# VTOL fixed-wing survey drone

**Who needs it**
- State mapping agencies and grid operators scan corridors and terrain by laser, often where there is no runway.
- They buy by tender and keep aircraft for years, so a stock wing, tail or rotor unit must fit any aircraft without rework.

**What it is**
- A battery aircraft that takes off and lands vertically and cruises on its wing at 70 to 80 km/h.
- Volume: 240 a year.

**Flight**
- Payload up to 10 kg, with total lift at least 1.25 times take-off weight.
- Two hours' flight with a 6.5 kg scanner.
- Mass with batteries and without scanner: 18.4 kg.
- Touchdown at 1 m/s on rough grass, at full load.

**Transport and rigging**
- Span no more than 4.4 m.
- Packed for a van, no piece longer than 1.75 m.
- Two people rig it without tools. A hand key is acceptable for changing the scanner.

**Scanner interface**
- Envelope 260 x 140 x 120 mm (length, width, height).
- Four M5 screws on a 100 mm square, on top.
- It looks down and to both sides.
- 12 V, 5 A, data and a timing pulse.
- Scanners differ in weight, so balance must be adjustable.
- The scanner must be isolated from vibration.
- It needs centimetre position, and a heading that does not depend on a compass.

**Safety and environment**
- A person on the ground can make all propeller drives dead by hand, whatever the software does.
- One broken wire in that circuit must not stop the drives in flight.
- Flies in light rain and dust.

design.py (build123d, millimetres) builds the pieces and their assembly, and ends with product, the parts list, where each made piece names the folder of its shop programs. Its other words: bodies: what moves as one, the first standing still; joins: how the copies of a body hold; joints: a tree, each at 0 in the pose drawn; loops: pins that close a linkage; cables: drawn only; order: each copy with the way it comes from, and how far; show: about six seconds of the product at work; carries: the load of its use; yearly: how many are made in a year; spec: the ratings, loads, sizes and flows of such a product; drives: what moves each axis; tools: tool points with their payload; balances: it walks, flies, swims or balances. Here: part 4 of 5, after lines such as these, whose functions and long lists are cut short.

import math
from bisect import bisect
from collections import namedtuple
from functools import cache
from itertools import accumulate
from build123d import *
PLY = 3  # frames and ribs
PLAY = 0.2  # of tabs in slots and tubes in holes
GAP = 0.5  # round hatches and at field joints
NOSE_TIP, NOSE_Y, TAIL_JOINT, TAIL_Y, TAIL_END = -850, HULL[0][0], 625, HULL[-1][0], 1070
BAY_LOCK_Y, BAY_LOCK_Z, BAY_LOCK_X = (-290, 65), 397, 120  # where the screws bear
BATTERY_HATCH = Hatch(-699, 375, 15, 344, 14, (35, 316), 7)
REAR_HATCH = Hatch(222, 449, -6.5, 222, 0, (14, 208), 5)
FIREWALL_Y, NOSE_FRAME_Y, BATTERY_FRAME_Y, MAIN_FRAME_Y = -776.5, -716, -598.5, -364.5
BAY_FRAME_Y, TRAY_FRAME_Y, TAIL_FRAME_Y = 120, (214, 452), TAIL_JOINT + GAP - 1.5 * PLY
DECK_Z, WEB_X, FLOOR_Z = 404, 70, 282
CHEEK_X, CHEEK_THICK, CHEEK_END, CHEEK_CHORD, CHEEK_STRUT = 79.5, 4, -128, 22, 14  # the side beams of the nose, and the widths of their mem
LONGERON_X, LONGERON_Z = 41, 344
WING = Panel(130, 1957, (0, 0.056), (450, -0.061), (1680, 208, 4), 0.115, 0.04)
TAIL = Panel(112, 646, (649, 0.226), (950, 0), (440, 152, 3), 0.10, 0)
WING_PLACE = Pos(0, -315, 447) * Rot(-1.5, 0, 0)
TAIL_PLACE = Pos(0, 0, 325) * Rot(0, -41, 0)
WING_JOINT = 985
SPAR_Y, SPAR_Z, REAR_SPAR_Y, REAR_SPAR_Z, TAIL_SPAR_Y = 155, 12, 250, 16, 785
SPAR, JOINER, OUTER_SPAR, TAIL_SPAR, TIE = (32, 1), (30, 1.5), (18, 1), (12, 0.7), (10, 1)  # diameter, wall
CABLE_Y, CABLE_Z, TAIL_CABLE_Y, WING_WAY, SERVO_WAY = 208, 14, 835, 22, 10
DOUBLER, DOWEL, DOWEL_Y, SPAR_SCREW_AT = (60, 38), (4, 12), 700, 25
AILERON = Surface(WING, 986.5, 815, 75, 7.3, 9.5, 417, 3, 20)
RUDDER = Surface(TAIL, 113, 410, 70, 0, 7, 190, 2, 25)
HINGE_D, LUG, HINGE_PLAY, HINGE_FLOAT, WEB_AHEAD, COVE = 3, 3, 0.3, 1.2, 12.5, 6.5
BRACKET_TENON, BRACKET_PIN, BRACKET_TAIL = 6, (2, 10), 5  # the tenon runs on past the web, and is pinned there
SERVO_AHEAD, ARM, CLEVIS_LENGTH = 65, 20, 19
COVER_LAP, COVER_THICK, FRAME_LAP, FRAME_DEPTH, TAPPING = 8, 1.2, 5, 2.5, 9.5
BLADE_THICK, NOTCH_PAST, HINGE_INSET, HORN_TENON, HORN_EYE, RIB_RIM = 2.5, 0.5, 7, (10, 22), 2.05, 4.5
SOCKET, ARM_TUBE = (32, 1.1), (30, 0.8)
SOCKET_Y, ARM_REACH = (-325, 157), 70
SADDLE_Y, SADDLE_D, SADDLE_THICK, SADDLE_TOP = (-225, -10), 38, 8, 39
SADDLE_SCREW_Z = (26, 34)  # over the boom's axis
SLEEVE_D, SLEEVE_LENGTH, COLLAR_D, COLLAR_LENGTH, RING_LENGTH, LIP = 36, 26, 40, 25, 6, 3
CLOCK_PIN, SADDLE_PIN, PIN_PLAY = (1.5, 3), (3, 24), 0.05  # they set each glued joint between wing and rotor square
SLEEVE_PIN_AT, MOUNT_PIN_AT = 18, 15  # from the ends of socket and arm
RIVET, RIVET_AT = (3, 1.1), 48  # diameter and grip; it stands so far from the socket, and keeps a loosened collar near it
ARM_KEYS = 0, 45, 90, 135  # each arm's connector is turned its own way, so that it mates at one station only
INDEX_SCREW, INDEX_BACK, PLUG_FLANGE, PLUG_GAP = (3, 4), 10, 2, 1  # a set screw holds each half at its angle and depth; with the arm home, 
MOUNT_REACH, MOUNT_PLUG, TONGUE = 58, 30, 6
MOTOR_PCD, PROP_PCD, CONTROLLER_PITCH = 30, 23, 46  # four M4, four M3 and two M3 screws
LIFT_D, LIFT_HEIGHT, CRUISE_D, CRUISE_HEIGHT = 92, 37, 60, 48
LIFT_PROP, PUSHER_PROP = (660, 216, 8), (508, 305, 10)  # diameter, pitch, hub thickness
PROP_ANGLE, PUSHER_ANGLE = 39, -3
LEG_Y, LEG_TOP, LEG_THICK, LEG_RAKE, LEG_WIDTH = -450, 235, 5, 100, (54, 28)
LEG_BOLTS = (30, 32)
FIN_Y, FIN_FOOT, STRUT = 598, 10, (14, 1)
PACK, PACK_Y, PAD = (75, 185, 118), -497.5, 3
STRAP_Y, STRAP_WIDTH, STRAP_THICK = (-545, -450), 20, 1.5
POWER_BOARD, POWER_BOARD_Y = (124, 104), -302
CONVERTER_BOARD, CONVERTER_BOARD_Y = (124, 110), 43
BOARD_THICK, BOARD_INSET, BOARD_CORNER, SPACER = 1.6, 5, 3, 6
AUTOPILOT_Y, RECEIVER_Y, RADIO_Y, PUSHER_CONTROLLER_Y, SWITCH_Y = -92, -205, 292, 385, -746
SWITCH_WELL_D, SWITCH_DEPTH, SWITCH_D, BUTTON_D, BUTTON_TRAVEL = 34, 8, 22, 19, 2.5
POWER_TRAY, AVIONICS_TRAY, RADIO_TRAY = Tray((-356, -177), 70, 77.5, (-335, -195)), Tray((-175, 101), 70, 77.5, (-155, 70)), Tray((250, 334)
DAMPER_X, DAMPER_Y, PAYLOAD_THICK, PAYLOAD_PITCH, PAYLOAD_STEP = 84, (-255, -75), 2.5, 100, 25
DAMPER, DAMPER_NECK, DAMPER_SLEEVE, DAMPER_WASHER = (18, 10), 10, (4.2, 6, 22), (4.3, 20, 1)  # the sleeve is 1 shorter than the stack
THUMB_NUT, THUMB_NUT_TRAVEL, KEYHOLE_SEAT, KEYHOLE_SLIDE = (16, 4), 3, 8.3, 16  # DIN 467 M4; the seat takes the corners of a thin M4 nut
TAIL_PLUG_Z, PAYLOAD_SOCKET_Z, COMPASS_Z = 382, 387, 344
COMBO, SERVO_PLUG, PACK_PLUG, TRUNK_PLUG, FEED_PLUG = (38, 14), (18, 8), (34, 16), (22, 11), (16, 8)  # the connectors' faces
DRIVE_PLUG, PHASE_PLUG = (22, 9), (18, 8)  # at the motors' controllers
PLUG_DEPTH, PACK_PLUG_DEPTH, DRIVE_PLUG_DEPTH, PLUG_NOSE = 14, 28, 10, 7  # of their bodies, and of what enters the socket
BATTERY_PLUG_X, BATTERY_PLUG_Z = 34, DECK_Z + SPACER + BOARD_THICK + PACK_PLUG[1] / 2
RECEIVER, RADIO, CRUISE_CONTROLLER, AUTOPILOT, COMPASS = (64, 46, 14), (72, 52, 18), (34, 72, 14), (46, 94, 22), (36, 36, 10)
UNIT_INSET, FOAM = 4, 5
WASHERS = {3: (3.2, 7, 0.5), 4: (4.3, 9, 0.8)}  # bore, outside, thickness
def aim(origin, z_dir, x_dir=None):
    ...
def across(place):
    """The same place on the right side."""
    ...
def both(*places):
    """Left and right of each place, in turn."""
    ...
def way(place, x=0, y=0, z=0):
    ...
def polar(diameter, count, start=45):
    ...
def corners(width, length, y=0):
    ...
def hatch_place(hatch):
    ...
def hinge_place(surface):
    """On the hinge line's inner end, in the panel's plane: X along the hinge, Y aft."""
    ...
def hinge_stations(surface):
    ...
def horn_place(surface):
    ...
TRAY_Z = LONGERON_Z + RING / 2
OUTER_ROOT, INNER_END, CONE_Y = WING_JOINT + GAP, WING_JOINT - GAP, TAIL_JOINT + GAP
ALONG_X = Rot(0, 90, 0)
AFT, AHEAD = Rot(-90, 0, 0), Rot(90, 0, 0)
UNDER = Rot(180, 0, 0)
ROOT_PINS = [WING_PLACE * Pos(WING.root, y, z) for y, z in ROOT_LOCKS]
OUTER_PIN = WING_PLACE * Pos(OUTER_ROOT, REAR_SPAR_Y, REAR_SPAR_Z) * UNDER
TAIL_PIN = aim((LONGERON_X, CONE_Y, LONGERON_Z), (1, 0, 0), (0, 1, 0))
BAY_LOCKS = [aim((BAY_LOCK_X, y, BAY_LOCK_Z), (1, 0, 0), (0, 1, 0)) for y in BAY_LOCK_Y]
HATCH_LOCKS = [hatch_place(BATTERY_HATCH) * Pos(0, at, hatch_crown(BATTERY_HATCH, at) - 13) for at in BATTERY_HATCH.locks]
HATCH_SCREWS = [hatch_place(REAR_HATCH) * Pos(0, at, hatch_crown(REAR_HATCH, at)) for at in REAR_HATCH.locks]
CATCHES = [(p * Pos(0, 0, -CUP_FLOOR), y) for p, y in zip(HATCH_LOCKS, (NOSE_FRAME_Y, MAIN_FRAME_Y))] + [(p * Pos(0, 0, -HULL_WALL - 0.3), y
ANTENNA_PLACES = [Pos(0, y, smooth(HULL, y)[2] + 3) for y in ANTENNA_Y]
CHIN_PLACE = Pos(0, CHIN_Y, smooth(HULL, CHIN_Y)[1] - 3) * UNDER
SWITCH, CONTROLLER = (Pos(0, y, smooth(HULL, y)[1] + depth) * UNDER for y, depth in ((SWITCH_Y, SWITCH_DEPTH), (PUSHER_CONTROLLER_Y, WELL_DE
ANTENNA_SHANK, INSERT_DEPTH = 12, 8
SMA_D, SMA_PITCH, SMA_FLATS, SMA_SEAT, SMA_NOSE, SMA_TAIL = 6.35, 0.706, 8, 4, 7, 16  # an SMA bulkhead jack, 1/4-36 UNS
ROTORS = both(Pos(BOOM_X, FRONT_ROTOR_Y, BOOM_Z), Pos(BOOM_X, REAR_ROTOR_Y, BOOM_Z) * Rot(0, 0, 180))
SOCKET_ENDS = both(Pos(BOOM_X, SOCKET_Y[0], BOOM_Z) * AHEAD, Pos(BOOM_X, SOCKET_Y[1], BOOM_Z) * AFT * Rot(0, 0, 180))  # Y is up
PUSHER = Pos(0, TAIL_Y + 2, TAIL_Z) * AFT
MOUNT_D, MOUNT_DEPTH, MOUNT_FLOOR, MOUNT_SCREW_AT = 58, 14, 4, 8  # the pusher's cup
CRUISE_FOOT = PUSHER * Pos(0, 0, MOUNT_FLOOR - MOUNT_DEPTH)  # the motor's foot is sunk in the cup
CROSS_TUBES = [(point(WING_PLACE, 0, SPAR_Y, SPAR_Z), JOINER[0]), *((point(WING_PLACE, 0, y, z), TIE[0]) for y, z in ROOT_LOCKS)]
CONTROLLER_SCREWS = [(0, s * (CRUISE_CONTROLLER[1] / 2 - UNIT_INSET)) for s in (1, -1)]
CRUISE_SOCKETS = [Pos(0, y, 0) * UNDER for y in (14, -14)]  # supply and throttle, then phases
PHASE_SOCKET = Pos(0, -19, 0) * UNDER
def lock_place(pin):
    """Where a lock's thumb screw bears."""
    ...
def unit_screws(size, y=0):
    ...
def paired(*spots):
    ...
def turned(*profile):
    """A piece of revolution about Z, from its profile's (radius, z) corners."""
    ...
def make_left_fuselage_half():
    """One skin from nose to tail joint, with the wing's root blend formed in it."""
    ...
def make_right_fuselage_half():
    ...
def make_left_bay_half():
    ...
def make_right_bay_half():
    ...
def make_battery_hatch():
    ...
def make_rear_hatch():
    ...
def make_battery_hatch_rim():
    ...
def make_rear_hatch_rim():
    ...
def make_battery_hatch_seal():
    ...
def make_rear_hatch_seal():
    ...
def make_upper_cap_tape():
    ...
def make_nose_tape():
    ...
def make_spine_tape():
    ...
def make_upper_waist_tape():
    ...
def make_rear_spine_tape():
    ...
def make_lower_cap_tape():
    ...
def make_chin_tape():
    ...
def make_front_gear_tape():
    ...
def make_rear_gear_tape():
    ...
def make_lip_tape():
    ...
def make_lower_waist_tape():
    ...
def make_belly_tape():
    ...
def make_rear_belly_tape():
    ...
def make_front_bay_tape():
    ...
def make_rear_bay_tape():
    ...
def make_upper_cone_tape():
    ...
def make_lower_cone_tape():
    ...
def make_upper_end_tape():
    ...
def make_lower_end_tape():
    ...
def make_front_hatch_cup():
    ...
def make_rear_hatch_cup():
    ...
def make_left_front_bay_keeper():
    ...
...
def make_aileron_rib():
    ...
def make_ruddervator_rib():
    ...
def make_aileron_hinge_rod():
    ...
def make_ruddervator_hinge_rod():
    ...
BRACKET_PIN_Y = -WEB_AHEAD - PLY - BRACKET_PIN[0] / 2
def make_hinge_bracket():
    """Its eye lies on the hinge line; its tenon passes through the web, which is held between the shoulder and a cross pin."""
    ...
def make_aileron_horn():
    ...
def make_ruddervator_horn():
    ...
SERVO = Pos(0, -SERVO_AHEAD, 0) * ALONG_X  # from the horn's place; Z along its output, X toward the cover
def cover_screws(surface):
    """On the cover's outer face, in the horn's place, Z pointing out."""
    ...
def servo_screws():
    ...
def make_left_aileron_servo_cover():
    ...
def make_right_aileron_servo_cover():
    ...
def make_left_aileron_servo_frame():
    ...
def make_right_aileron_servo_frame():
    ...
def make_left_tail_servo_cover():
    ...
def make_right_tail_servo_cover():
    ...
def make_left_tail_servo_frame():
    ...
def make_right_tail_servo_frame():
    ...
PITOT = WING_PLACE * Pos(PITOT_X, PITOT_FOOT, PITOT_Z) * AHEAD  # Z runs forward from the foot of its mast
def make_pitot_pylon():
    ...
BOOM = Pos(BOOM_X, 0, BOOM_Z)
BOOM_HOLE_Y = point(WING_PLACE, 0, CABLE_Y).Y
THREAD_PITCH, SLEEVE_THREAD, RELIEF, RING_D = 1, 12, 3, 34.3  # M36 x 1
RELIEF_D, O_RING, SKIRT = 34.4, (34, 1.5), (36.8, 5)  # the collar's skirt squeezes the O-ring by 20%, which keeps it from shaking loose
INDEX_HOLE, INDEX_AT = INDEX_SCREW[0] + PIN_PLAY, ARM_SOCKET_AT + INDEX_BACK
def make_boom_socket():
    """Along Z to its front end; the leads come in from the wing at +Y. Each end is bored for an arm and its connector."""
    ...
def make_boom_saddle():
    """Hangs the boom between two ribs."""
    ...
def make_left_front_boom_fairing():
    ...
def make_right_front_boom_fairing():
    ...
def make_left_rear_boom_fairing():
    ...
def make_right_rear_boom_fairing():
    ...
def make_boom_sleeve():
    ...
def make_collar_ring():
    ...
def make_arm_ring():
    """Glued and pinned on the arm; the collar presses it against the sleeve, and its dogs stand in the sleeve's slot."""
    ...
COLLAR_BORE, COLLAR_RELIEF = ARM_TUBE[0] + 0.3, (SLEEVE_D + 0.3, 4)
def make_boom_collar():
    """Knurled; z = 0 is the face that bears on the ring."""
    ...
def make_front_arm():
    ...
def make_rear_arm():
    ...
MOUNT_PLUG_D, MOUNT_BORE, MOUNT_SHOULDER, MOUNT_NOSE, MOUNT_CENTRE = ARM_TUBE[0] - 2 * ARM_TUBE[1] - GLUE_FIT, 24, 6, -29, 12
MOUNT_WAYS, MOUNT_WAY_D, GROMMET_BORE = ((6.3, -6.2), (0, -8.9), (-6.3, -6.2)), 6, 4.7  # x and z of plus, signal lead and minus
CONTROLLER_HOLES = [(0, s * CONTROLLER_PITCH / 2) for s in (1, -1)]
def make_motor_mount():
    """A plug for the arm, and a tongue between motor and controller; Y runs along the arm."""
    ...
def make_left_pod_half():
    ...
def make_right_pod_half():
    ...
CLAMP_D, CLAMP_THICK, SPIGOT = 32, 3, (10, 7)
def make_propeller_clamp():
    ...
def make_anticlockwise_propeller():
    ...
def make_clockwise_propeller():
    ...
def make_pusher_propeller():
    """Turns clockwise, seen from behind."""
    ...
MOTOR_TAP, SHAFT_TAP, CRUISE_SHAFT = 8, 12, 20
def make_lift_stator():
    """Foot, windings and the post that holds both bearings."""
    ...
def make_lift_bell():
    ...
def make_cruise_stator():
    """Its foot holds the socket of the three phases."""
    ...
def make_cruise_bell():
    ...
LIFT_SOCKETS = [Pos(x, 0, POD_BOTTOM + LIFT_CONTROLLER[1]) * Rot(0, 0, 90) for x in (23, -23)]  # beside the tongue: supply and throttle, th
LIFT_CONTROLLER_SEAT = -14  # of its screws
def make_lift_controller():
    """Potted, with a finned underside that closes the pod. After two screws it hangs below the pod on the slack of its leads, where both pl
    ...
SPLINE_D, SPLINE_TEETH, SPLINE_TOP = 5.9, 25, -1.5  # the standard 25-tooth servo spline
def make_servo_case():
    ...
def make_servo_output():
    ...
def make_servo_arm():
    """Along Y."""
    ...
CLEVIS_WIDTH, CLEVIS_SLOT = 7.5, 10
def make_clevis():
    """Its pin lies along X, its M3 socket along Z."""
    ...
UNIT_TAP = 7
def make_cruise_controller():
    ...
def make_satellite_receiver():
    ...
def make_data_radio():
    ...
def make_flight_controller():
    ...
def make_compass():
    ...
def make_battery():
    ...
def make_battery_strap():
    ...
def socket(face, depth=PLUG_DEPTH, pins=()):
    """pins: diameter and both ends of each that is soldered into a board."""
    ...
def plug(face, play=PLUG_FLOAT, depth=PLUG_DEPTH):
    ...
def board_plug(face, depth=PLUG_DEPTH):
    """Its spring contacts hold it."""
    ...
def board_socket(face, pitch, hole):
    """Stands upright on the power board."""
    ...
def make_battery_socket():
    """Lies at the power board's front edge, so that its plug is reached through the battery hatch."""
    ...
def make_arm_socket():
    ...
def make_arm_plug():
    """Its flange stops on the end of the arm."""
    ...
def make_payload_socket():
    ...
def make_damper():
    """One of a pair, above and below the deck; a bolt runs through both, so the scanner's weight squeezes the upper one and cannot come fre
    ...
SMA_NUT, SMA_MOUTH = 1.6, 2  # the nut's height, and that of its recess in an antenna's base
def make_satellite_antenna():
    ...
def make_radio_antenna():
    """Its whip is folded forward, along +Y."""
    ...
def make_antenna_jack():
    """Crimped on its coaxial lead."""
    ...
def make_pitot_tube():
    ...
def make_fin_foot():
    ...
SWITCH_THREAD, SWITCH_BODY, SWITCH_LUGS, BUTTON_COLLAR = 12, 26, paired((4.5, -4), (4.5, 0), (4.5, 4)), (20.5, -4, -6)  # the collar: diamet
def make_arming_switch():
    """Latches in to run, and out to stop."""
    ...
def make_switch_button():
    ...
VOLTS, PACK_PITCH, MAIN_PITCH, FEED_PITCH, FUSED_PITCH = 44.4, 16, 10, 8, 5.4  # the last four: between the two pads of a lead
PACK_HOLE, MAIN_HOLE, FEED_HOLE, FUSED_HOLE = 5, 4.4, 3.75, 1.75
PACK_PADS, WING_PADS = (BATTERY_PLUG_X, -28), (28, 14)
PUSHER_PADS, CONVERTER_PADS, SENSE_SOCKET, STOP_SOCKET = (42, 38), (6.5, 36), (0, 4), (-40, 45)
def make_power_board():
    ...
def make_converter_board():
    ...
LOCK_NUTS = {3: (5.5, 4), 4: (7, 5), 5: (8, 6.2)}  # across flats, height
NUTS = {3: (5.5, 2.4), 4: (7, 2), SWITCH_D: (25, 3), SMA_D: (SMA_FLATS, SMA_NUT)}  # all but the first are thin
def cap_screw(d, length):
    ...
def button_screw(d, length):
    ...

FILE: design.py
@cache
def set_screw():
    d, length = INDEX_SCREW
    with BuildPart() as part:
        add(turned((0, -length), (d / 2 - 0.35, -length), (d / 2, 0.35 - length), (d / 2, 0), (0, 0)))
        with BuildSketch():
            RegularPolygon(d / 4, 6, major_radius=False)
        extrude(amount=-d / 2, mode=Mode.SUBTRACT)
    return part.part


@cache
def tapping_screw():
    return turned((0, -TAPPING), (1.1, 1.8 - TAPPING), (1.1, 0), (2.1, 0), (2.1, 1), (1.4, 1.8), (0, 1.8))


@cache
def thumb_screw():
    """Its D-ring is drawn folded; raised, it stands out of the cup. The head also takes a 4 mm key."""
    with BuildPart() as part:
        with BuildSketch(Plane.XY.offset(2)):
            with Locations((7.5, 0)):
                RectangleRounded(17, 18, 5)
                RectangleRounded(13, 14, 3, mode=Mode.SUBTRACT)
        extrude(amount=2)
        add(turned((0, -12), (2, -12), (2, 0), (5.5, 0), (5.5, 5), (4.5, 6), (0, 6)))
        with BuildSketch(Plane.XY.offset(6)):
            RegularPolygon(2, 6, major_radius=False)
        extrude(amount=-3, mode=Mode.SUBTRACT)
    return part.part


@cache
def lock_nut(d):
    flats, height = LOCK_NUTS[d]
    with BuildPart() as part:
        with BuildSketch():
            RegularPolygon(flats / 2, 6, major_radius=False)
        extrude(amount=0.6 * height)
        Cylinder(0.47 * flats, height, align=(Align.CENTER, Align.CENTER, Align.MIN))
        Hole(d / 2)
    return part.part


@cache
def nut(d):
    flats, height = NUTS[d]
    with BuildPart() as part:
        with BuildSketch():
            RegularPolygon(flats / 2, 6, major_radius=False)
            Circle(d / 2, mode=Mode.SUBTRACT)
        extrude(amount=height)
    return part.part


@cache
def bush(bore, outside, start, end):
    """A washer, spacer or insert."""
    return turned((bore / 2, start), (outside / 2, start), (outside / 2, end), (bore / 2, end))


def washer(d):
    bore, outside, thick = WASHERS[d]
    return bush(bore, outside, 0, thick)


@cache
def dowel(size):
    with BuildPart() as part:
        Cylinder(size[0] / 2, size[1], align=(Align.CENTER, Align.CENTER, Align.MIN))
        chamfer(part.edges().filter_by(GeomType.CIRCLE), size[0] / 10)
    return part.part


def make_arm_rivet():
    (d, grip), head, high = RIVET, 0.87 * RIVET[0], 0.6 * RIVET[0]
    crown = [(head, 0), (0.85 * head, 0.45 * high), (0.5 * head, 0.85 * high), (0, high)]
    return turned(*((r, -grip - z) for r, z in crown[::-1]), (d / 2, -grip), (d / 2, 0), *crown)


PUSHROD = 42


def make_pushrod():
    return turned((0, 0), (1.5, 0), (1.5, -PUSHROD), (0, -PUSHROD))


# ---------------------------------------------------------------- places of the copies; left and right take turns
WINGS, TAILS, BOOMS = both(WING_PLACE), both(TAIL_PLACE), both(BOOM)
SURFACES = (WING_PLACE, AILERON), (TAIL_PLACE, RUDDER)
HORNS = [panel * horn_place(surface) for panel, surface in SURFACES]
FLAPS = [panel * surface_place(surface) for panel, surface in SURFACES]
SERVO_ARMS = both(*(p * SERVO * Rot(0, 0, -90) for p in HORNS))
CLEVISES = both(*(p * Pos(0, y, -ARM) * turn for y, turn in ((-SERVO_AHEAD, AFT), (0, AHEAD)) for p in HORNS))
LOCK_PINS = both(*(p * PIN_TURN for p in (*ROOT_PINS, OUTER_PIN, TAIL_PIN)))
LOCKS = [*both(*map(lock_place, (*ROOT_PINS, OUTER_PIN, TAIL_PIN))), *(p * Rot(0, 0, 90) for p in HATCH_LOCKS)]
BAY_LUGS = both(*(p * Pos(0, 0, BAY_LUG_X - BAY_LOCK_X) for p in BAY_LOCKS))
ANTENNA_FEET = [*ANTENNA_PLACES, CHIN_PLACE]
ROOT_PLUG = WING_PLACE * aim((WING.root - GAP, CABLE_Y, CABLE_Z), (1, 0, 0), (0, 1, 0))
OUTER_PLUG = WING_PLACE * aim((WING_JOINT, CABLE_Y, CABLE_Z), (1, 0, 0), (0, 1, 0))
COMBO_PLUGS = [*both(ROOT_PLUG), Pos(0, TAIL_JOINT, TAIL_PLUG_Z) * AFT]
BATTERY_PLUGS = both(Pos(BATTERY_PLUG_X, POWER_BOARD_Y - POWER_BOARD[1] / 2, BATTERY_PLUG_Z) * AHEAD)
ARM_ENDS = [p * Pos(0, 0, -ARM_REACH) for p in SOCKET_ENDS]
ARM_PLUGS = [p * Rot(0, 0, key) for p, key in zip(ARM_ENDS, ARM_KEYS)]
ARM_SOCKETS = [p * Pos(0, 0, -PLUG_FLANGE - PLUG_GAP) for p in ARM_PLUGS]
INDEX_SCREWS = [*(p * Pos(0, ARM_TUBE[0] / 2 - PLAY, INDEX_BACK) * AFT for p in ARM_ENDS), *(p * Pos(0, PLAY - SOCKET[0] / 2, -INDEX_AT) * AHEAD for p in SOCKET_ENDS)]
DRIVE_PLUGS = [*(p * LIFT_SOCKETS[0] for p in ROTORS), CONTROLLER * CRUISE_SOCKETS[0]]
PHASE_PLUGS = [*(p * LIFT_SOCKETS[1] for p in ROTORS), CONTROLLER * CRUISE_SOCKETS[1], CRUISE_FOOT * PHASE_SOCKET]
CLOCK_PINS = [
    *(p * Pos(0, RING_D / 2 - PIN_PLAY, LIP + RING_LENGTH / 2) * AHEAD for p in SOCKET_ENDS),
    *(p * Pos(0, MOUNT_REACH + MOUNT_PIN_AT, ARM_TUBE[0] / 2 - PIN_PLAY) * UNDER for p in ROTORS),
    *(p * Pos(0, -SLEEVE_D / 2 - PIN_PLAY, -SLEEVE_PIN_AT) * AFT for p in SOCKET_ENDS),
]
BRACKETS = [p * hinge_place(s) * Pos(x, 0, 0) for p, s in SURFACES for x in hinge_stations(s)]
LIFT_MOTORS = [p * Pos(0, 0, TONGUE / 2) for p in ROTORS]
LIFT_HUBS = [p * Pos(0, 0, LIFT_HEIGHT) * Rot(0, 0, PROP_ANGLE * hand) for p, hand in zip(LIFT_MOTORS, (1, -1, -1, 1))]
PUSHER_HUB = CRUISE_FOOT * Pos(0, 0, CRUISE_HEIGHT) * Rot(0, 0, PUSHER_ANGLE)
DECK_TOP, TRAY_TOP = DECK_Z + PLY, TRAY_Z + PLY
UNDER_DECK = DECK_Z - PLY
BOARD_Z, BOARD_POSTS = DECK_Z + SPACER, [*BOARD_SCREWS[0], *BOARD_SCREWS[1]]
BOARD_TOP = BOARD_Z + BOARD_THICK
*TRUNK_PLUGS, PUSHER_PLUG = (Pos(x, POWER_BOARD_Y + y, BOARD_TOP + PLUG_DEPTH) for x, y in (*paired(WING_PADS), PUSHER_PADS))
PAYLOAD_SOCKET, COMPASS_PLACE = Pos(0, BAY_FRAME_Y + PLY / 2, PAYLOAD_SOCKET_Z) * AFT, Pos(0, FIREWALL_Y + PLY / 2, COMPASS_Z) * AFT
BOSSES = [Pos(x, y, DECK_TOP) * UNDER for x, y in tray_screws(POWER_TRAY, AVIONICS_TRAY)]
BEARER_SEATS = [Pos(x, y, TRAY_Z) for x, y in tray_screws(RADIO_TRAY)]
TRAY_SCREWS = [*(p * Pos(0, 0, 2 * PLY) for p in BOSSES), *(p * Pos(0, 0, PLY) for p in BEARER_SEATS)]
SPAR_SCREWS, YOKE_SEATS = both(SPAR_SCREW), both(SPAR_SCREW * Pos(0, 0, -YOKE_DEPTH) * UNDER)
SADDLE_SCREWS = both(*(p * Pos(x, 0, z) * Rot(0, math.copysign(90, x), 0) for x, _ in paired((SADDLE_D / 2 + PLY, 0)) for p in SADDLES for z in SADDLE_SCREW_Z))
DAMPER_ENDS = [Pos(x, y, DECK_Z + PLY / 2) * turn * Pos(0, 0, DAMPER_SLEEVE[2] / 2) for turn in (Pos(), UNDER) for x, y in DAMPERS]  # upper, then lower
DAMPER_SEATS = [p * Pos(0, 0, DAMPER_WASHER[2]) for p in DAMPER_ENDS]
PAYLOAD_Z = DAMPER_SEATS[-1].position.Z
THUMB_NUTS = [Pos(x, y, PAYLOAD_Z - PAYLOAD_THICK) * UNDER for x, y in DAMPERS]
DAMPER_NUTS = [p * Pos(0, 0, THUMB_NUT[1] + THUMB_NUT_TRAVEL) for p in THUMB_NUTS]  # they keep the thumb nuts captive
UNIT_SCREWS = [
    *(Pos(x, y, UNDER_DECK) * UNDER for x, y in unit_screws(RECEIVER, RECEIVER_Y)),
    *(Pos(x, y, TRAY_Z) * UNDER for x, y in unit_screws(RADIO, RADIO_Y)),
    *(CONTROLLER * Pos(x, y, -PLY) * UNDER for x, y in CONTROLLER_SCREWS),
]
LEG_SCREWS = [LEG_PLACE * Pos(x, y, 0) for x, y in corners(*LEG_BOLTS)]


def on_frame(y):
    return Pos(0, y, 0)


def on_washers(d, places):
    return [place * Pos(0, 0, WASHERS[d][2]) for place in places]


def ring_of(place, diameter, z, turn=Pos()):
    return [place * Pos(x, y, z) * turn for x, y in polar(diameter, 4)]


def copies(piece, places):
    return [place * piece for place in places]


if __name__ == "__main__":
    assembly = Compound(children=[
        Pos() * make_left_fuselage_half(),  # Left fuselage half-1
        Pos() * make_right_fuselage_half(),  # Right fuselage half-1
        Pos() * make_left_bay_half(),  # Left bay half-1
        Pos() * make_right_bay_half(),  # Right bay half-1
        hatch_place(BATTERY_HATCH) * make_battery_hatch(),  # Battery hatch-1
        hatch_place(REAR_HATCH) * make_rear_hatch(),  # Rear hatch-1
        hatch_place(BATTERY_HATCH) * make_battery_hatch_rim(),  # Battery hatch rim-1
        hatch_place(REAR_HATCH) * make_rear_hatch_rim(),  # Rear hatch rim-1
        hatch_place(BATTERY_HATCH) * make_battery_hatch_seal(),  # Battery hatch seal-1
        hatch_place(REAR_HATCH) * make_rear_hatch_seal(),  # Rear hatch seal-1
        Pos() * make_upper_cap_tape(),  # Upper cap tape-1
        Pos() * make_nose_tape(),  # Nose tape-1
        Pos() * make_spine_tape(),  # Spine tape-1
        Pos() * make_upper_waist_tape(),  # Upper waist tape-1
        Pos() * make_rear_spine_tape(),  # Rear spine tape-1
        Pos() * make_lower_cap_tape(),  # Lower cap tape-1
        Pos() * make_chin_tape(),  # Chin tape-1
        Pos() * make_front_gear_tape(),  # Front gear tape-1
        Pos() * make_rear_gear_tape(),  # Rear gear tape-1
        Pos() * make_lip_tape(),  # Lip tape-1
        Pos() * make_lower_waist_tape(),  # Lower waist tape-1
        Pos() * make_belly_tape(),  # Belly tape-1
        Pos() * make_rear_belly_tape(),  # Rear belly tape-1
        Pos() * make_front_bay_tape(),  # Front bay tape-1
        Pos() * make_rear_bay_tape(),  # Rear bay tape-1
        Pos() * make_upper_cone_tape(),  # Upper cone tape-1
        Pos() * make_lower_cone_tape(),  # Lower cone tape-1
        Pos() * make_upper_end_tape(),  # Upper end tape-1
        Pos() * make_lower_end_tape(),  # Lower end tape-1
        LOCKS[8] * make_front_hatch_cup(),  # Front hatch cup-1
        LOCKS[9] * make_rear_hatch_cup(),  # Rear hatch cup-1
        Pos() * make_left_front_bay_keeper(),  # Left front bay keeper-1
        Pos() * make_right_front_bay_keeper(),  # Right front bay keeper-1
        Pos() * make_left_rear_bay_keeper(),  # Left rear bay keeper-1
        Pos() * make_right_rear_bay_keeper(),  # Right rear bay keeper-1
        Pos(CATCHES[0][0].position) * make_nose_catch(),  # Nose catch-1
        Pos(CATCHES[1][0].position) * make_main_catch(),  # Main catch-1
        Pos(CATCHES[2][0].position) * make_front_tray_catch(),  # Front tray catch-1
        Pos(CATCHES[3][0].position) * make_rear_tray_catch(),  # Rear tray catch-1
        *copies(make_bay_lug(), BAY_LUGS),  # Bay lug
        on_frame(FIREWALL_Y) * make_firewall(),  # Firewall-1
        on_frame(NOSE_FRAME_Y) * make_nose_frame(),  # Nose frame-1
        on_frame(BATTERY_FRAME_Y) * make_battery_frame(),  # Battery frame-1
        on_frame(MAIN_FRAME_Y) * make_main_frame(),  # Main frame-1
        on_frame(BAY_FRAME_Y) * make_bay_frame(),  # Bay frame-1
        on_frame(TRAY_FRAME_Y[0]) * make_front_tray_frame(),  # Front tray frame-1
        on_frame(TRAY_FRAME_Y[1]) * make_rear_tray_frame(),  # Rear tray frame-1
        on_frame(TAIL_FRAME_Y) * make_tail_frame(),  # Tail frame-1
        on_frame(BAY_RIB_Y[0]) * make_front_bay_rib(),  # Front bay rib-1
        on_frame(BAY_RIB_Y[1]) * make_rear_bay_rib(),  # Rear bay rib-1
        Pos(0, 0, DECK_Z) * make_deck(),  # Deck-1
        *copies(make_deck_splice(), [Pos(0, 0, DECK_TOP + PLY / 2) * Rot(0, turn, 0) for turn in (0, 180)]),  # Deck splice
        *copies(make_keel_web(), both(Pos(WEB_X, 0, 0))),  # Keel web
        Pos(0, 0, FLOOR_Z) * make_battery_floor(),  # Battery floor-1
        *copies(make_battery_cheek(), both(Pos(CHEEK_X, 0, 0))),  # Battery cheek
        *copies(make_hatch_sill(), [SILL * Rot(0, turn, 0) for turn in (0, 180)]),  # Hatch sill
        Pos(0, 0, UNDER_DECK) * make_power_tray(),  # Power tray-1
        Pos(0, 0, UNDER_DECK) * make_avionics_tray(),  # Avionics tray-1
        *copies(make_tray_boss(), BOSSES),  # Tray boss
        Pos(0, 0, TRAY_Z) * make_radio_tray(),  # Radio tray-1
        *copies(make_tray_bearer(), [Pos(0, y, LONGERON_Z) for y in RADIO_TRAY.rows]),  # Tray bearer
        Pos(0, PACK_Y, FLOOR_Z) * make_battery_pad(),  # Battery pad-1
        Pos(0, AUTOPILOT_Y, DECK_Z) * make_autopilot_pad(),  # Autopilot pad-1
        *copies(make_longeron(), both(Pos(LONGERON_X, LONGERON_SPAN[0], LONGERON_Z) * AFT)),  # Longeron
        Pos(CROSS_TUBES[0][0]) * ALONG_X * make_wing_joiner(),  # Wing joiner-1
        *copies(make_wing_tie(), [Pos(p) * ALONG_X for p, _ in CROSS_TUBES[1:]]),  # Wing tie
        *copies(make_lock_pin(), LOCK_PINS),  # Lock pin
        Pos(0, sum(DAMPER_Y) / 2, PAYLOAD_Z) * make_payload_plate(),  # Payload plate-1
        ANTENNA_FEET[0] * make_front_antenna_foot(),  # Front antenna foot-1
        ANTENNA_FEET[1] * make_rear_antenna_foot(),  # Rear antenna foot-1
        ANTENNA_FEET[2] * make_chin_antenna_foot(),  # Chin antenna foot-1
        SWITCH * make_switch_well(),  # Switch well-1
        CONTROLLER * make_controller_well(),  # Controller well-1
        *copies(make_stub_rib(), both(WING_PLACE * Pos(STUB_RIB_X, 0, 0))),  # Stub rib
        Pos() * make_left_cone_half(),  # Left cone half-1
        Pos() * make_right_cone_half(),  # Right cone half-1
        on_frame(CONE_Y - PLY / 2) * make_cone_spigot(),  # Cone spigot-1
        on_frame(CONE_FRAME_Y) * make_cone_frame(),  # Cone frame-1
        on_frame(SPAR_FRAME_Y) * make_spar_frame(),  # Spar frame-1
        Pos() * make_spar_yoke(),  # Spar yoke-1
        Pos() * make_cone_end(),  # Cone end-1
        LOCKS[6] * make_left_tail_cup(),  # Left tail cup-1
        LOCKS[7] * make_right_tail_cup(),  # Right tail cup-1
        Pos() * make_left_air_scoop(),  # Left air scoop-1
        Pos() * make_right_air_scoop(),  # Right air scoop-1
        TAILS[0] * make_left_tail_fairing(),  # Left tail fairing-1
        TAILS[1] * make_right_tail_fairing(),  # Right tail fairing-1
        PUSHER * make_pusher_mount(),  # Pusher mount-1
        PUSHER_HUB * Pos(0, 0, PUSHER_PROP[2]) * make_spinner_nut(),  # Spinner nut-1
        NOSE * make_nose_cone(),  # Nose cone-1
        LEG_PLACE * make_leg_bow(),  # Leg bow-1
        *copies(make_leg_boot(), both(BOOT_PLACE)),  # Leg boot
        LEG_PLACE * make_leg_pad(),  # Leg pad-1
        LEG_PLACE * make_leg_saddle(),  # Leg saddle-1
        on_frame(FIN_Y) * make_ventral_fin(),  # Ventral fin-1
        Pos(0, FIN_Y, FIN_FOOT) * make_tail_strut(),  # Tail strut-1
        Pos(0, FIN_Y, LONGERON_Z) * make_strut_socket(),  # Strut socket-1
        WINGS[0] * make_left_upper_inner_skin(),  # Left upper inner skin-1
        WINGS[1] * make_right_upper_inner_skin(),  # Right upper inner skin-1
        WINGS[0] * make_left_lower_inner_skin(),  # Left lower inner skin-1
        WINGS[1] * make_right_lower_inner_skin(),  # Right lower inner skin-1
        WINGS[0] * make_left_upper_outer_skin(),  # Left upper outer skin-1
        WINGS[1] * make_right_upper_outer_skin(),  # Right upper outer skin-1
        WINGS[0] * make_left_lower_outer_skin(),  # Left lower outer skin-1
        WINGS[1] * make_right_lower_outer_skin(),  # Right lower outer skin-1
        TAILS[0] * make_left_upper_tail_skin(),  # Left upper tail skin-1
        TAILS[1] * make_right_upper_tail_skin(),  # Right upper tail skin-1
        TAILS[0] * make_left_lower_tail_skin(),  # Left lower tail skin-1
        TAILS[1] * make_right_lower_tail_skin(),  # Right lower tail skin-1
        LOCKS[0] * make_left_front_root_cup(),  # Left front root cup-1
        LOCKS[1] * make_right_front_root_cup(),  # Right front root cup-1
        LOCKS[2] * make_left_rear_root_cup(),  # Left rear root cup-1
        LOCKS[3] * make_right_rear_root_cup(),  # Right rear root cup-1
        LOCKS[4] * make_left_outer_cup(),  # Left outer cup-1
        LOCKS[5] * make_right_outer_cup(),  # Right outer cup-1
        *copies(make_root_rib(), both(WING_PLACE * Pos(INNER_STATIONS[0], 0, 0))),  # Root rib
        *copies(make_inboard_boom_rib(), both(WING_PLACE * Pos(INNER_STATIONS[1], 0, 0))),  # Inboard boom rib
        *copies(make_outboard_boom_rib(), both(WING_PLACE * Pos(INNER_STATIONS[2], 0, 0))),  # Outboard boom rib
        *copies(make_end_rib(), both(WING_PLACE * Pos(INNER_STATIONS[3], 0, 0))),  # End rib
        *copies(make_outer_root_rib(), both(WING_PLACE * Pos(OUTER_STATIONS[0], 0, 0))),  # Outer root rib
        *copies(make_wing_tip_rib(), both(WING_PLACE * Pos(OUTER_STATIONS[1], 0, 0))),  # Wing tip rib
        *copies(make_tail_root_rib(), both(TAIL_PLACE * Pos(TAIL_STATIONS[0], 0, 0))),  # Tail root rib
        *copies(make_tail_tip_rib(), both(TAIL_PLACE * Pos(TAIL_STATIONS[1], 0, 0))),  # Tail tip rib
        WINGS[0] * make_left_root_core(),  # Left root core-1
        WINGS[1] * make_right_root_core(),  # Right root core-1
        WINGS[0] * make_left_boom_core(),  # Left boom core-1
        WINGS[1] * make_right_boom_core(),  # Right boom core-1
        WINGS[0] * make_left_end_core(),  # Left end core-1
        WINGS[1] * make_right_end_core(),  # Right end core-1
        WINGS[0] * make_left_outer_core(),  # Left outer core-1
        WINGS[1] * make_right_outer_core(),  # Right outer core-1
        TAILS[0] * make_left_tail_core(),  # Left tail core-1
        TAILS[1] * make_right_tail_core(),  # Right tail core-1
        *copies(make_main_spar(), both(WING_PLACE * Pos(WING.root, SPAR_Y, SPAR_Z) * ALONG_X)),  # Main spar
        *copies(make_spar_doubler(), both(*(WING_PLACE * Pos(x, SPAR_Y, SPAR_Z) for x in DOUBLER_STATIONS))),  # Spar doubler

        *copies(make_rear_spar(), both(WING_PLACE * Pos(WING.root, REAR_SPAR_Y, REAR_SPAR_Z) * ALONG_X)),  # Rear spar
        *copies(make_outer_spar(), both(WING_PLACE * Pos(OUTER_SPAR_SPAN[0], SPAR_Y, SPAR_Z) * ALONG_X)),  # Outer spar
        *copies(make_tail_spar(), both(TAIL_PLACE * Pos(TAIL_SPAR_SPAN[0], TAIL_SPAR_Y, 0) * ALONG_X)),  # Tail spar
        *copies(make_spar_bush(), both(*(WING_PLACE * Pos(x, SPAR_Y, SPAR_Z) * ALONG_X for x in (INNER_END - SPAR_SEAT + BUSH_LENGTH, INNER_END)))),  # Spar bush
        *copies(make_aileron_web(), both(WING_PLACE * web_place(AILERON))),  # Aileron web
        *copies(make_ruddervator_web(), both(TAIL_PLACE * web_place(RUDDER))),  # Ruddervator web
        *copies(make_hinge_bracket(), both(*BRACKETS)),  # Hinge bracket
        FLAPS[0] * make_left_aileron(),  # Left aileron-1
        across(FLAPS[0]) * make_right_aileron(),  # Right aileron-1
        FLAPS[1] * make_left_ruddervator(),  # Left ruddervator-1
        across(FLAPS[1]) * make_right_ruddervator(),  # Right ruddervator-1
        *copies(make_aileron_rib(), both(*(FLAPS[0] * Pos(x, 0, 0) for x in surface_ribs(AILERON)))),  # Aileron rib
        *copies(make_ruddervator_rib(), both(*(FLAPS[1] * Pos(x, 0, 0) for x in surface_ribs(RUDDER)))),  # Ruddervator rib
        *copies(make_aileron_hinge_rod(), both(FLAPS[0] * ALONG_X)),  # Aileron hinge rod
        *copies(make_ruddervator_hinge_rod(), both(FLAPS[1] * ALONG_X)),  # Ruddervator hinge rod
        *copies(make_aileron_horn(), both(FLAPS[0] * Pos(AILERON.horn, 0, 0))),  # Aileron horn
        *copies(make_ruddervator_horn(), both(FLAPS[1] * Pos(RUDDER.horn, 0, 0))),  # Ruddervator horn
        HORNS[0] * make_left_aileron_servo_cover(),  # Left aileron servo cover-1
        across(HORNS[0]) * make_right_aileron_servo_cover(),  # Right aileron servo cover-1
        HORNS[0] * make_left_aileron_servo_frame(),  # Left aileron servo frame-1
        across(HORNS[0]) * make_right_aileron_servo_frame(),  # Right aileron servo frame-1
        HORNS[1] * make_left_tail_servo_cover(),  # Left tail servo cover-1
        across(HORNS[1]) * make_right_tail_servo_cover(),  # Right tail servo cover-1
        HORNS[1] * make_left_tail_servo_frame(),  # Left tail servo frame-1
        across(HORNS[1]) * make_right_tail_servo_frame(),  # Right tail servo frame-1
        PITOT * make_pitot_pylon(),  # Pitot pylon-1
        *copies(make_boom_socket(), SOCKET_ENDS[:2]),  # Boom socket
        *copies(make_boom_saddle(), both(*SADDLES)),  # Boom saddle
        BOOMS[0] * make_left_front_boom_fairing(),  # Left front boom fairing-1
        BOOMS[1] * make_right_front_boom_fairing(),  # Right front boom fairing-1
        BOOMS[0] * make_left_rear_boom_fairing(),  # Left rear boom fairing-1
        BOOMS[1] * make_right_rear_boom_fairing(),  # Right rear boom fairing-1
        *copies(make_boom_sleeve(), SOCKET_ENDS),  # Boom sleeve
        *copies(make_arm_ring(), [p * Pos(0, 0, LIP) for p in SOCKET_ENDS]),  # Arm ring
        *copies(make_boom_collar(), [p * Pos(0, 0, LIP + RING_LENGTH) for p in SOCKET_ENDS]),  # Boom collar
        *copies(make_front_arm(), ARM_ENDS[:2]),  # Front arm
        *copies(make_rear_arm(), ARM_ENDS[2:]),  # Rear arm
        *copies(make_motor_mount(), ROTORS),  # Motor mount
        *copies(make_left_pod_half(), ROTORS),  # Left pod half
        *copies(make_right_pod_half(), ROTORS),  # Right pod half
        *copies(make_propeller_clamp(), [p * Pos(0, 0, LIFT_PROP[2]) for p in LIFT_HUBS]),  # Propeller clamp
        Pos(0, POWER_BOARD_Y, BOARD_Z) * make_power_board(),  # Power board-1
        Pos(0, CONVERTER_BOARD_Y, BOARD_Z) * make_converter_board(),  # Converter board-1
        *copies(make_lift_stator(), LIFT_MOTORS),  # Lift stator
        *copies(make_lift_bell(), [p * Pos(0, 0, -LIFT_HEIGHT) for p in LIFT_HUBS]),  # Lift bell
        *copies(make_lift_controller(), ROTORS),  # Lift controller
        *copies(make_clockwise_propeller(), LIFT_HUBS[::3]),  # Clockwise propeller
        *copies(make_anticlockwise_propeller(), LIFT_HUBS[1:3]),  # Anticlockwise propeller
        CRUISE_FOOT * make_cruise_stator(),  # Cruise stator-1
        CRUISE_FOOT * make_cruise_bell(),  # Cruise bell-1
        CONTROLLER * make_cruise_controller(),  # Cruise controller-1
        PUSHER_HUB * make_pusher_propeller(),  # Pusher propeller-1
        *copies(make_servo_case(), both(*(p * SERVO for p in HORNS))),  # Servo case
        *copies(make_servo_output(), SERVO_ARMS),  # Servo output
        *copies(make_servo_arm(), SERVO_ARMS),  # Servo arm
        *copies(make_clevis(), CLEVISES),  # Clevis
        *copies(nut(3), [p * Pos(0, 0, CLEVIS_LENGTH) for p in CLEVISES]),  # Clevis nut
        *copies(make_pushrod(), both(*(p * Pos(0, (PUSHROD - SERVO_AHEAD) / 2, -ARM) * AFT for p in HORNS))),  # Pushrod
        *copies(make_battery(), both(Pos((PACK[0] + PLAY) / 2, PACK_Y, FLOOR_Z + PAD))),  # Battery
        *copies(make_battery_strap(), [Pos(0, y, FLOOR_Z - PLY) for y in STRAP_Y]),  # Battery strap
        Pos(0, AUTOPILOT_Y, DECK_Z + FOAM) * make_flight_controller(),  # Flight controller-1
        COMPASS_PLACE * make_compass(),  # Compass-1
        Pos(0, RECEIVER_Y, DECK_Z) * make_satellite_receiver(),  # Satellite receiver-1
        Pos(0, RADIO_Y, TRAY_TOP) * make_data_radio(),  # Data radio-1
        SWITCH * make_arming_switch(),  # Arming switch-1
        SWITCH * make_switch_button(),  # Switch button-1
        SWITCH * Pos(0, 0, -PLY) * UNDER * nut(SWITCH_D),  # Switch nut-1
        *copies(bush(GROMMET_BORE, MOUNT_WAY_D, 0, MOUNT_SHOULDER + 2), [p * Pos(x, MOUNT_REACH + 2, z) * AHEAD for p in ROTORS for x, z in MOUNT_WAYS]),  # Grommet
        *copies(bush(BOOM_CABLE_D - 2, BOOM_CABLE_D, 0, 13), both(BOOM * Pos(0, BOOM_HOLE_Y, 11.5))),  # Boom grommet
        *copies(make_collar_ring(), [p * Pos(0, 0, LIP - SLEEVE_THREAD - RELIEF / 2) for p in SOCKET_ENDS]),  # Collar ring
        *copies(dowel(DOWEL), both(TAIL_PLACE * Pos(TAIL.root - DOWEL[1] / 2, DOWEL_Y, 0) * ALONG_X)),  # Tail dowel
        *copies(dowel(CLOCK_PIN), CLOCK_PINS),  # Clock pin
        *copies(dowel(SADDLE_PIN), both(*(p * Pos(0, 0, SADDLE_TOP) * UNDER for p in SADDLES))),  # Saddle pin
        *copies(dowel(BRACKET_PIN), both(*(p * Pos(-BRACKET_PIN[1] / 2, BRACKET_PIN_Y, 0) * ALONG_X for p in BRACKETS))),  # Bracket pin
        *copies(make_arm_rivet(), [p * Pos(0, ARM_TUBE[0] / 2, ARM_REACH + RIVET_AT) * AFT for p in ARM_ENDS]),  # Arm rivet
        *copies(make_satellite_antenna(), ANTENNA_PLACES),  # Satellite antenna
        CHIN_PLACE * make_radio_antenna(),  # Radio antenna-1
        *copies(make_antenna_jack(), ANTENNA_FEET),  # Antenna jack
        *copies(nut(SMA_D), ANTENNA_FEET),  # Jack nut
        PITOT * make_pitot_tube(),  # Pitot tube-1
        PAYLOAD_SOCKET * make_payload_socket(),  # Payload socket-1
        *copies(socket(COMBO), COMBO_PLUGS),  # Panel socket
        *copies(plug(COMBO), COMBO_PLUGS),  # Panel plug
        *copies(socket(SERVO_PLUG), both(OUTER_PLUG)),  # Servo socket
        *copies(plug(SERVO_PLUG), both(OUTER_PLUG)),  # Servo plug
        *copies(make_battery_socket(), BATTERY_PLUGS),  # Battery socket
        *copies(board_plug(PACK_PLUG, PACK_PLUG_DEPTH), BATTERY_PLUGS),  # Battery plug
        *copies(board_socket(TRUNK_PLUG, MAIN_PITCH, MAIN_HOLE), TRUNK_PLUGS),  # Trunk socket
        *copies(board_plug(TRUNK_PLUG), TRUNK_PLUGS),  # Trunk plug
        PUSHER_PLUG * board_socket(FEED_PLUG, FEED_PITCH, FEED_HOLE),  # Feed socket-1
        PUSHER_PLUG * board_plug(FEED_PLUG),  # Feed plug-1
        *copies(make_arm_socket(), ARM_SOCKETS),  # Arm socket
        *copies(make_arm_plug(), ARM_PLUGS),  # Arm plug
        *copies(set_screw(), INDEX_SCREWS),  # Index screw
        *copies(board_plug(DRIVE_PLUG, DRIVE_PLUG_DEPTH), DRIVE_PLUGS),  # Drive plug
        *copies(board_plug(PHASE_PLUG, DRIVE_PLUG_DEPTH), PHASE_PLUGS),  # Phase plug
        *copies(make_damper(), [p * Pos(0, 0, (PLY - DAMPER_SLEEVE[2]) / 2) for p in DAMPER_ENDS]),  # Damper
        *copies(bush(*DAMPER_SLEEVE[:2], -DAMPER_SLEEVE[2], 0), DAMPER_ENDS[:4]),  # Damper sleeve
        *copies(bush(*DAMPER_WASHER[:2], 0, DAMPER_WASHER[2]), DAMPER_ENDS),  # Damper washer
        *copies(cap_screw(4, 40), DAMPER_SEATS[:4]),  # Damper bolt
        *copies(nut(4), DAMPER_SEATS[4:]),  # Sleeve nut
        on_frame(FIN_Y) * make_fin_foot(),  # Fin foot-1
        *copies(thumb_screw(), LOCKS),  # Thumb screw
        *copies(bush(4, 5, -INSERT_DEPTH, 0), [*(seat for seat, _ in CATCHES), *BAY_LUGS]),  # Lock insert
        *copies(bush(4, 5, -INSERT_DEPTH, 0), [*BOSSES, *BEARER_SEATS, *YOKE_SEATS]),  # Boss insert
        *copies(washer(3), SADDLE_SCREWS),  # Small washer
        *copies(washer(4), [*TRAY_SCREWS, *SPAR_SCREWS]),  # Large washer
        *copies(button_screw(4, 12), on_washers(4, TRAY_SCREWS)),  # Tray screw
        *copies(cap_screw(4, 25), on_washers(4, SPAR_SCREWS)),  # Spar screw
        *copies(button_screw(4, 10), HATCH_SCREWS),  # Hatch screw
        *copies(button_screw(4, 12), both(*BAY_LOCKS)),  # Bay screw
        *copies(cap_screw(3, 12), on_washers(3, SADDLE_SCREWS)),  # Saddle screw
        *copies(cap_screw(4, 12), [q for p in ROTORS for q in ring_of(p, MOTOR_PCD, -TONGUE / 2, UNDER)]),  # Lift motor screw
        *copies(cap_screw(4, 10), ring_of(CRUISE_FOOT, MOTOR_PCD, -MOUNT_FLOOR, UNDER)),  # Cruise motor screw
        *copies(cap_screw(3, 16), [p * Pos(x, y, LIFT_CONTROLLER_SEAT) * UNDER for p in ROTORS for x, y in CONTROLLER_HOLES]),  # Controller screw
        *copies(button_screw(3, 16), [q for p in LIFT_HUBS for q in ring_of(p, PROP_PCD, LIFT_PROP[2] + CLAMP_THICK)]),  # Propeller screw
        *copies(button_screw(3, 6), MOUNT_SCREWS),  # Mount screw
        PUSHER_HUB * Pos(0, 0, PUSHER_PROP[2] + SPINNER_SEAT) * button_screw(3, 12),  # Spinner lock screw-1
        *copies(button_screw(3, 8), [p * Pos(0, 0, BLADE_THICK / 2) for p in SERVO_ARMS]),  # Arm screw
        *copies(cap_screw(2, 8), both(*(p * Pos(CLEVIS_WIDTH / 2, y, -ARM) * ALONG_X for y in (-SERVO_AHEAD, 0) for p in HORNS))),  # Clevis pin
        *copies(tapping_screw(), both(*(p * q for p in HORNS for q in servo_screws()))),  # Servo screw
        *copies(tapping_screw(), both(*(p * q for p, (_, s) in zip(HORNS, SURFACES) for q in cover_screws(s)))),  # Cover screw
        *copies(button_screw(3, 8), UNIT_SCREWS),  # Unit screw
        *copies(bush(4, THUMB_NUT[0], 0, THUMB_NUT[1]), THUMB_NUTS),  # Thumb nut
        *copies(lock_nut(4), DAMPER_NUTS),  # Damper nut
        *copies(bush(3.2, 6, 0, SPACER), [Pos(x, y, DECK_Z) for x, y in BOARD_POSTS]),  # Board spacer
        *copies(button_screw(3, 16), [Pos(x, y, BOARD_Z + BOARD_THICK) for x, y in BOARD_POSTS]),  # Board screw
        *copies(lock_nut(3), [Pos(x, y, UNDER_DECK) * UNDER for x, y in BOARD_POSTS]),  # Board nut
        *copies(cap_screw(5, 30), [p * Pos(0, 0, -LEG_THICK) * UNDER for p in LEG_SCREWS]),  # Leg bolt
        *copies(lock_nut(5), [p * Pos(0, 0, LEG_NUT_Z) for p in LEG_SCREWS]),  # Leg nut
    ])


# ---------------------------------------------------------------- the product
SIDES = "Left", "Right"
INNER_RIB_NAMES = "Root rib", "Inboard boom rib", "Outboard boom rib", "End rib"
OUTER_RIB_NAMES, TAIL_RIB_NAMES = ("Outer root rib", "Wing tip rib"), ("Tail root rib", "Tail tip rib")
INNER_CORE_NAMES = "root core", "boom core", "end core"
RIM_NAMES, SEAL_NAMES = ("Battery hatch rim", "Rear hatch rim"), ("Battery hatch seal", "Rear hatch seal")
SPINE_TAPES = {"Upper cap tape": 0.3, "Nose tape": 0.7, "Spine tape": 6, "Upper waist tape": 1, "Rear spine tape": 2}  # grams
BELLY_TAPES = {"Lower cap tape": 0.3, "Chin tape": 1.4, "Front gear tape": 1.3, "Rear gear tape": 0.5, "Lip tape": 0.3, "Lower waist tape": 1, "Belly tape": 1.5, "Rear belly tape": 1.5}
BAY_TAPES = {"Front bay tape": 1.5, "Rear bay tape": 3}
CONE_TAPES = {"Upper cone tape": 2, "Lower cone tape": 2, "Upper end tape": 2, "Lower end tape": 2}
FRAME_NAMES = "Firewall", "Nose frame", "Battery frame", "Main frame", "Bay frame", "Front tray frame", "Rear tray frame", "Tail frame"
CATCH_NAMES = "Nose catch", "Main catch", "Front tray catch", "Rear tray catch"
TRAY_NAMES = "Power tray", "Avionics tray", "Radio tray"
FOOT_NAMES = "Front antenna foot", "Rear antenna foot", "Chin antenna foot"
ROTOR_NAMES = "left front rotor", "right front rotor", "left rear rotor", "right rear rotor"
PROPELLERS = "Clockwise propeller-1", "Anticlockwise propeller-1", "Anticlockwise propeller-2", "Clockwise propeller-2"
ARMS = "Front arm-1", "Front arm-2", "Rear arm-1", "Rear arm-2"
UP, DOWN, FORE, BACK, LEFT, RIGHT = (0, 0, 1), (0, 0, -1), (0, -1, 0), (0, 1, 0), (1, 0, 0), (-1, 0, 0)


def pairs(*names):
    return [f"{side} {name}" for name in names for side in SIDES]


def ones(*names):
    return [f"{name}-1" for name in names]


def some(name, *counts):
    """Copies by their place in the row, from 0."""
    return [f"{name}-{k + 1}" for k in counts]


def row(name, start, end=None):
    return some(name, *(range(start) if end is None else range(start, end)))


class Flank:
    """Names and directions on the left (0) or right (1)."""

    def __init__(self, k):
        self.k, self.name = k, SIDES[k]

    def own(self, name):
        return f"{self.name} {name}-1"

    def one(self, name, count=0):
        return f"{name}-{2 * count + self.k + 1}"

    def some(self, name, *counts):
        return [self.one(name, count) for count in counts]

    def flip(self, v):
        x, y, z = v
        return -x if self.k else x, y, z

    def way(self, place, x=0, y=0, z=0):
        return self.flip(way(place, x, y, z))


BOTH = Flank(0), Flank(1)


def made(material, finish, *names, **more):
    return {name: {"folder": name.lower().replace(" ", "_"), "material": material, "finish": finish, **more} for name in names}


def bought(name, finish, material, grams, *threads):
    return {"bought": name, "finish": finish, "material": material, "grams": grams, **({"threads": list(threads)} if threads else {})}


def carbon(size, length):
    """Stock tube or rod, ordered cut to length; 1.55 g/cm3."""
    d, bore = size[0], size[0] - 2 * size[1]
    kind = f"roll-wrapped carbon tube {d} x {bore:g}" if bore else f"pultruded carbon rod {d} mm"
    return bought(f"{kind}, {length:g} long", "#26272a plastic", "carbon fibre", round(1.55 * math.pi / 4 * (d * d - bore * bore) * length / 1000, 1))


def thread(d, pitch, start, end, male=False):
    return {"male": male, "d": d, "pitch": pitch, "from": start, "to": end}


def tapped(d, pitch, spots, start, end):
    return [thread(d, pitch, (x, y, start), (x, y, end)) for x, y in spots]


WHITE, GREY, BLACK, METAL, DARK = "white paint", "#8a8d90 paint", "black plastic", "aluminium", "#3a3c3f paint"
LIFT_MOTOR = "brushless outrunner motor 92 x 37, 135 rpm/V, 44.4 V 55 A, two ball bearings"
CRUISE_MOTOR = "brushless outrunner motor 60 x 48, 150 rpm/V, 44.4 V 50 A, two ball bearings, phase socket in its foot"
WING_SERVO = "digital wing servo 36 x 15 x 30, 7.4 V 2 A, 2 N m, steel gears, magnetic sensor, plug-in lead"
STOP_BUTTON = "sealed latching push button 22 mm, three poles, 60 V 2 A, M22 bush"
CRIMPED = "crimp contacts that click in and come out"
SMA = lambda start, end, male=False: thread(SMA_D, SMA_PITCH, (0, 0, start), (0, 0, end), male)
PIECES = {
    **made("ABS", WHITE, *pairs("fuselage half", "bay half", "cone half", "tail fairing", "pod half"), "Battery hatch", "Rear hatch"),
    **made("ABS", WHITE, *pairs(*(f"{side} {panel} skin" for panel in ("inner", "outer", "tail") for side in ("upper", "lower")), "aileron", "ruddervator")),
    **made("plywood", "birch", *FRAME_NAMES, "Front bay rib", "Rear bay rib", "Deck", "Deck splice", "Keel web", "Stub rib", "Battery floor", "Battery cheek", "Hatch sill", *TRAY_NAMES),
    **made("plywood", "birch", *INNER_RIB_NAMES, *OUTER_RIB_NAMES, *TAIL_RIB_NAMES, "Aileron web", "Ruddervator web"),
    **made("plywood", "birch", "Cone spigot", "Cone frame", "Spar frame", "Spar doubler", "Aileron rib", "Ruddervator rib"),
    **made("PA12", WHITE, "Cone end", "Ventral fin", "Leg pad", "Pitot pylon", "Switch well", "Controller well", *FOOT_NAMES),
    **made("PA12", WHITE, *pairs("air scoop", "front bay keeper", "rear bay keeper", "front boom fairing", "rear boom fairing", "aileron servo cover", "tail servo cover")),
    **made("PA12", GREY, "Nose cone", "Front hatch cup", "Rear hatch cup", *pairs("front root cup", "rear root cup", "outer cup", "tail cup")),
    **made("PA12", "white plastic", *CATCH_NAMES, "Bay lug", "Leg saddle", "Strut socket", "Spar yoke", *pairs("aileron servo frame", "tail servo frame")),
    **made("PA12", "white plastic", "Aileron horn", "Ruddervator horn", "Tray boss", "Tray bearer", *RIM_NAMES),
    **made("PA6", "white plastic", "Hinge bracket"),
    **made("aluminium 7075-T6", METAL, "Tail spar", "Boom socket", "Lock pin", "Payload plate"),
    **made("aluminium 7075-T6", WHITE, "Front arm", "Rear arm"),
    **made("aluminium 7075-T6", DARK, "Leg bow"),
    **made("aluminium 6061-T6", METAL, "Boom saddle", "Spar bush", "Arm ring", "Motor mount", "Pusher mount", "Spinner nut"),
    **made("aluminium 6061-T6", "black anodised aluminium", "Propeller clamp"),
    **made("aluminium 6061-T6", METAL, "Boom sleeve", threads=[thread(SLEEVE_D, THREAD_PITCH, (0, 0, LIP), (0, 0, LIP - SLEEVE_THREAD), True)]),
    **made("aluminium 6061-T6", METAL, "Boom collar", threads=[thread(SLEEVE_D, THREAD_PITCH, (0, 0, LIP - COLLAR_LENGTH + SKIRT[1]), (0, 0, -COLLAR_RELIEF[1]))]),
    **made("rubber", "#2c2d2f rubber", "Leg boot"),
    **made("foam", "black foam", "Battery pad", "Autopilot pad"),
    **made("foam", "#e6e2d3 foam", *pairs(*INNER_CORE_NAMES, "outer core", "tail core")),
    **made("FR4", "green", "Power board", "Converter board"),
    # Carbon is bonded with toughened epoxy; the anodising and the glue line keep it off the aluminium
    "Wing joiner": carbon(JOINER, JOINER_LENGTH),
    "Wing tie": carbon(TIE, TIE_LENGTH),
    "Main spar": carbon(SPAR, SPAR_LENGTH),
    "Rear spar": carbon(TIE, REAR_SPAR_LENGTH),
    "Outer spar": carbon(OUTER_SPAR, OUTER_SPAR_LENGTH),
    "Longeron": carbon(TIE, LONGERON_SPAN[1] - LONGERON_SPAN[0]),
    "Tail strut": carbon(STRUT, STRUT_TOP - FIN_FOOT),
    "Aileron hinge rod": carbon((HINGE_D, HINGE_D / 2), AILERON.length),
    "Ruddervator hinge rod": carbon((HINGE_D, HINGE_D / 2), RUDDER.length),
    "Lift stator": bought(LIFT_MOTOR, "black paint", "aluminium", 215, *tapped(4, 0.7, polar(MOTOR_PCD, 4), 0, MOTOR_TAP)),
    "Lift bell": bought(LIFT_MOTOR, "black paint", "aluminium", 145, *tapped(3, 0.5, polar(PROP_PCD, 4), LIFT_HEIGHT, LIFT_HEIGHT - MOTOR_TAP)),
    "Lift controller": bought("potted speed controller, 44.4 V 60 A, PWM throttle, keyed sockets", "black paint", "aluminium", 65),
    "Clockwise propeller": bought("carbon propeller 26 x 8.5, clockwise", "#26272a plastic", "carbon fibre", 68),
    "Anticlockwise propeller": bought("carbon propeller 26 x 8.5, anticlockwise", "#26272a plastic", "carbon fibre", 68),
    "Pusher propeller": bought("carbon pusher propeller 20 x 12", "#26272a plastic", "carbon fibre", 52),
    "Cruise stator": bought(CRUISE_MOTOR, METAL, "aluminium", 255, *tapped(4, 0.7, polar(MOTOR_PCD, 4), 0, MOTOR_TAP)),
    "Cruise bell": bought(CRUISE_MOTOR, METAL, "aluminium", 160, thread(8, 1.25, (0, 0, CRUISE_HEIGHT + CRUISE_SHAFT), (0, 0, CRUISE_HEIGHT), True), *tapped(3, 0.5, [(0, 0)], CRUISE_HEIGHT + CRUISE_SHAFT, CRUISE_HEIGHT + CRUISE_SHAFT - SHAFT_TAP)),
    "Cruise controller": bought("potted speed controller with cooling fins, 44.4 V 60 A, current limit 50 A, PWM throttle, keyed sockets", METAL, "aluminium", 95, *tapped(3, 0.5, CONTROLLER_SCREWS, 0, UNIT_TAP)),
    "Servo case": bought(WING_SERVO, "black paint", "aluminium", 38),
    "Servo output": bought(WING_SERVO, "steel", "steel", 2, *tapped(3, 0.5, [(0, 0)], SPLINE_TOP, -9)),
    "Servo arm": bought("servo arm 20 mm, 25-tooth spline", METAL, "aluminium", 2),
    "Clevis": bought("clevis M3 for an M2 pin", METAL, "aluminium", 1, thread(3, 0.5, (0, 0, CLEVIS_LENGTH), (0, 0, CLEVIS_SLOT)), *(thread(2, 0.4, (s * CLEVIS_WIDTH / 2, 0, 0), (s * (BLADE_THICK + 0.3) / 2, 0, 0)) for s in (1, -1))),
    "Battery": bought("semi-solid lithium battery pack 44.4 V 23 Ah with 200 A fuse, protection and thermistor", "#30343c plastic", "lithium polymer", 3250),
    "Battery strap": bought("hook-and-loop strap 20 x 700", "black fabric", "fabric", 12),
    "Flight controller": bought("flight controller with inertial sensors and barometers, nine PWM outputs, two CAN ports, 5 V 2.5 W", DARK, "aluminium", 85),
    "Compass": bought("compass module, CAN, 5 V 0.2 W", BLACK, "PC", 12),
    "Satellite receiver": bought("two-antenna RTK receiver, 5 V 1.5 W", GREY, "aluminium", 48, *tapped(3, 0.5, unit_screws(RECEIVER), 0, UNIT_TAP)),
    "Data radio": bought("data radio 30 km, 12 V 6 W", GREY, "aluminium", 85, *tapped(3, 0.5, unit_screws(RADIO), 0, UNIT_TAP)),
    "Arming switch": bought(STOP_BUTTON, "black anodised aluminium", "aluminium", 13, thread(SWITCH_D, 1, (0, 0, -SWITCH_THREAD), (0, 0, 0), True)),
    "Switch button": bought(STOP_BUTTON, "red plastic", "PA6", 3),

    "Switch nut": bought("panel nut M22 x 1", METAL, "aluminium", 1.5, thread(SWITCH_D, 1, (0, 0, 0), (0, 0, NUTS[SWITCH_D][1]))),
    "Grommet": bought("rubber grommet sleeve 6 x 8", "black rubber", "rubber", 0.1),
    "Boom grommet": bought("rubber grommet sleeve 18 x 13", "black rubber", "rubber", 0.8),
    "Satellite antenna": bought("helical satellite antenna 26 x 52, SMA plug", "#9a9da0 plastic", "PC", 20, SMA(SMA_MOUTH, SMA_NOSE + 1)),
    "Radio antenna": bought("folding whip antenna, SMA plug", "#9a9da0 plastic", "PC", 10, SMA(SMA_MOUTH, SMA_NOSE + 1)),
    "Antenna jack": bought("SMA bulkhead jack for RG316", "brass", "brass", 4, SMA(SMA_NOSE, -2, True)),
    "Jack nut": bought("SMA panel nut 1/4-36", "brass", "brass", 0.3, SMA(0, SMA_NUT)),
    "Pitot tube": bought("pitot tube with airspeed sensor, CAN, 5 V 0.1 W", "#6c6f72 paint", "aluminium", 12),
    "Payload socket": bought("round panel socket for 12 V 5 A, data and timing pulse", BLACK, "PA6", 10),
    "Panel socket": bought(f"connector socket, 3 x 120 A and 12 signals, floating {CRIMPED}", BLACK, "PA6", 16),
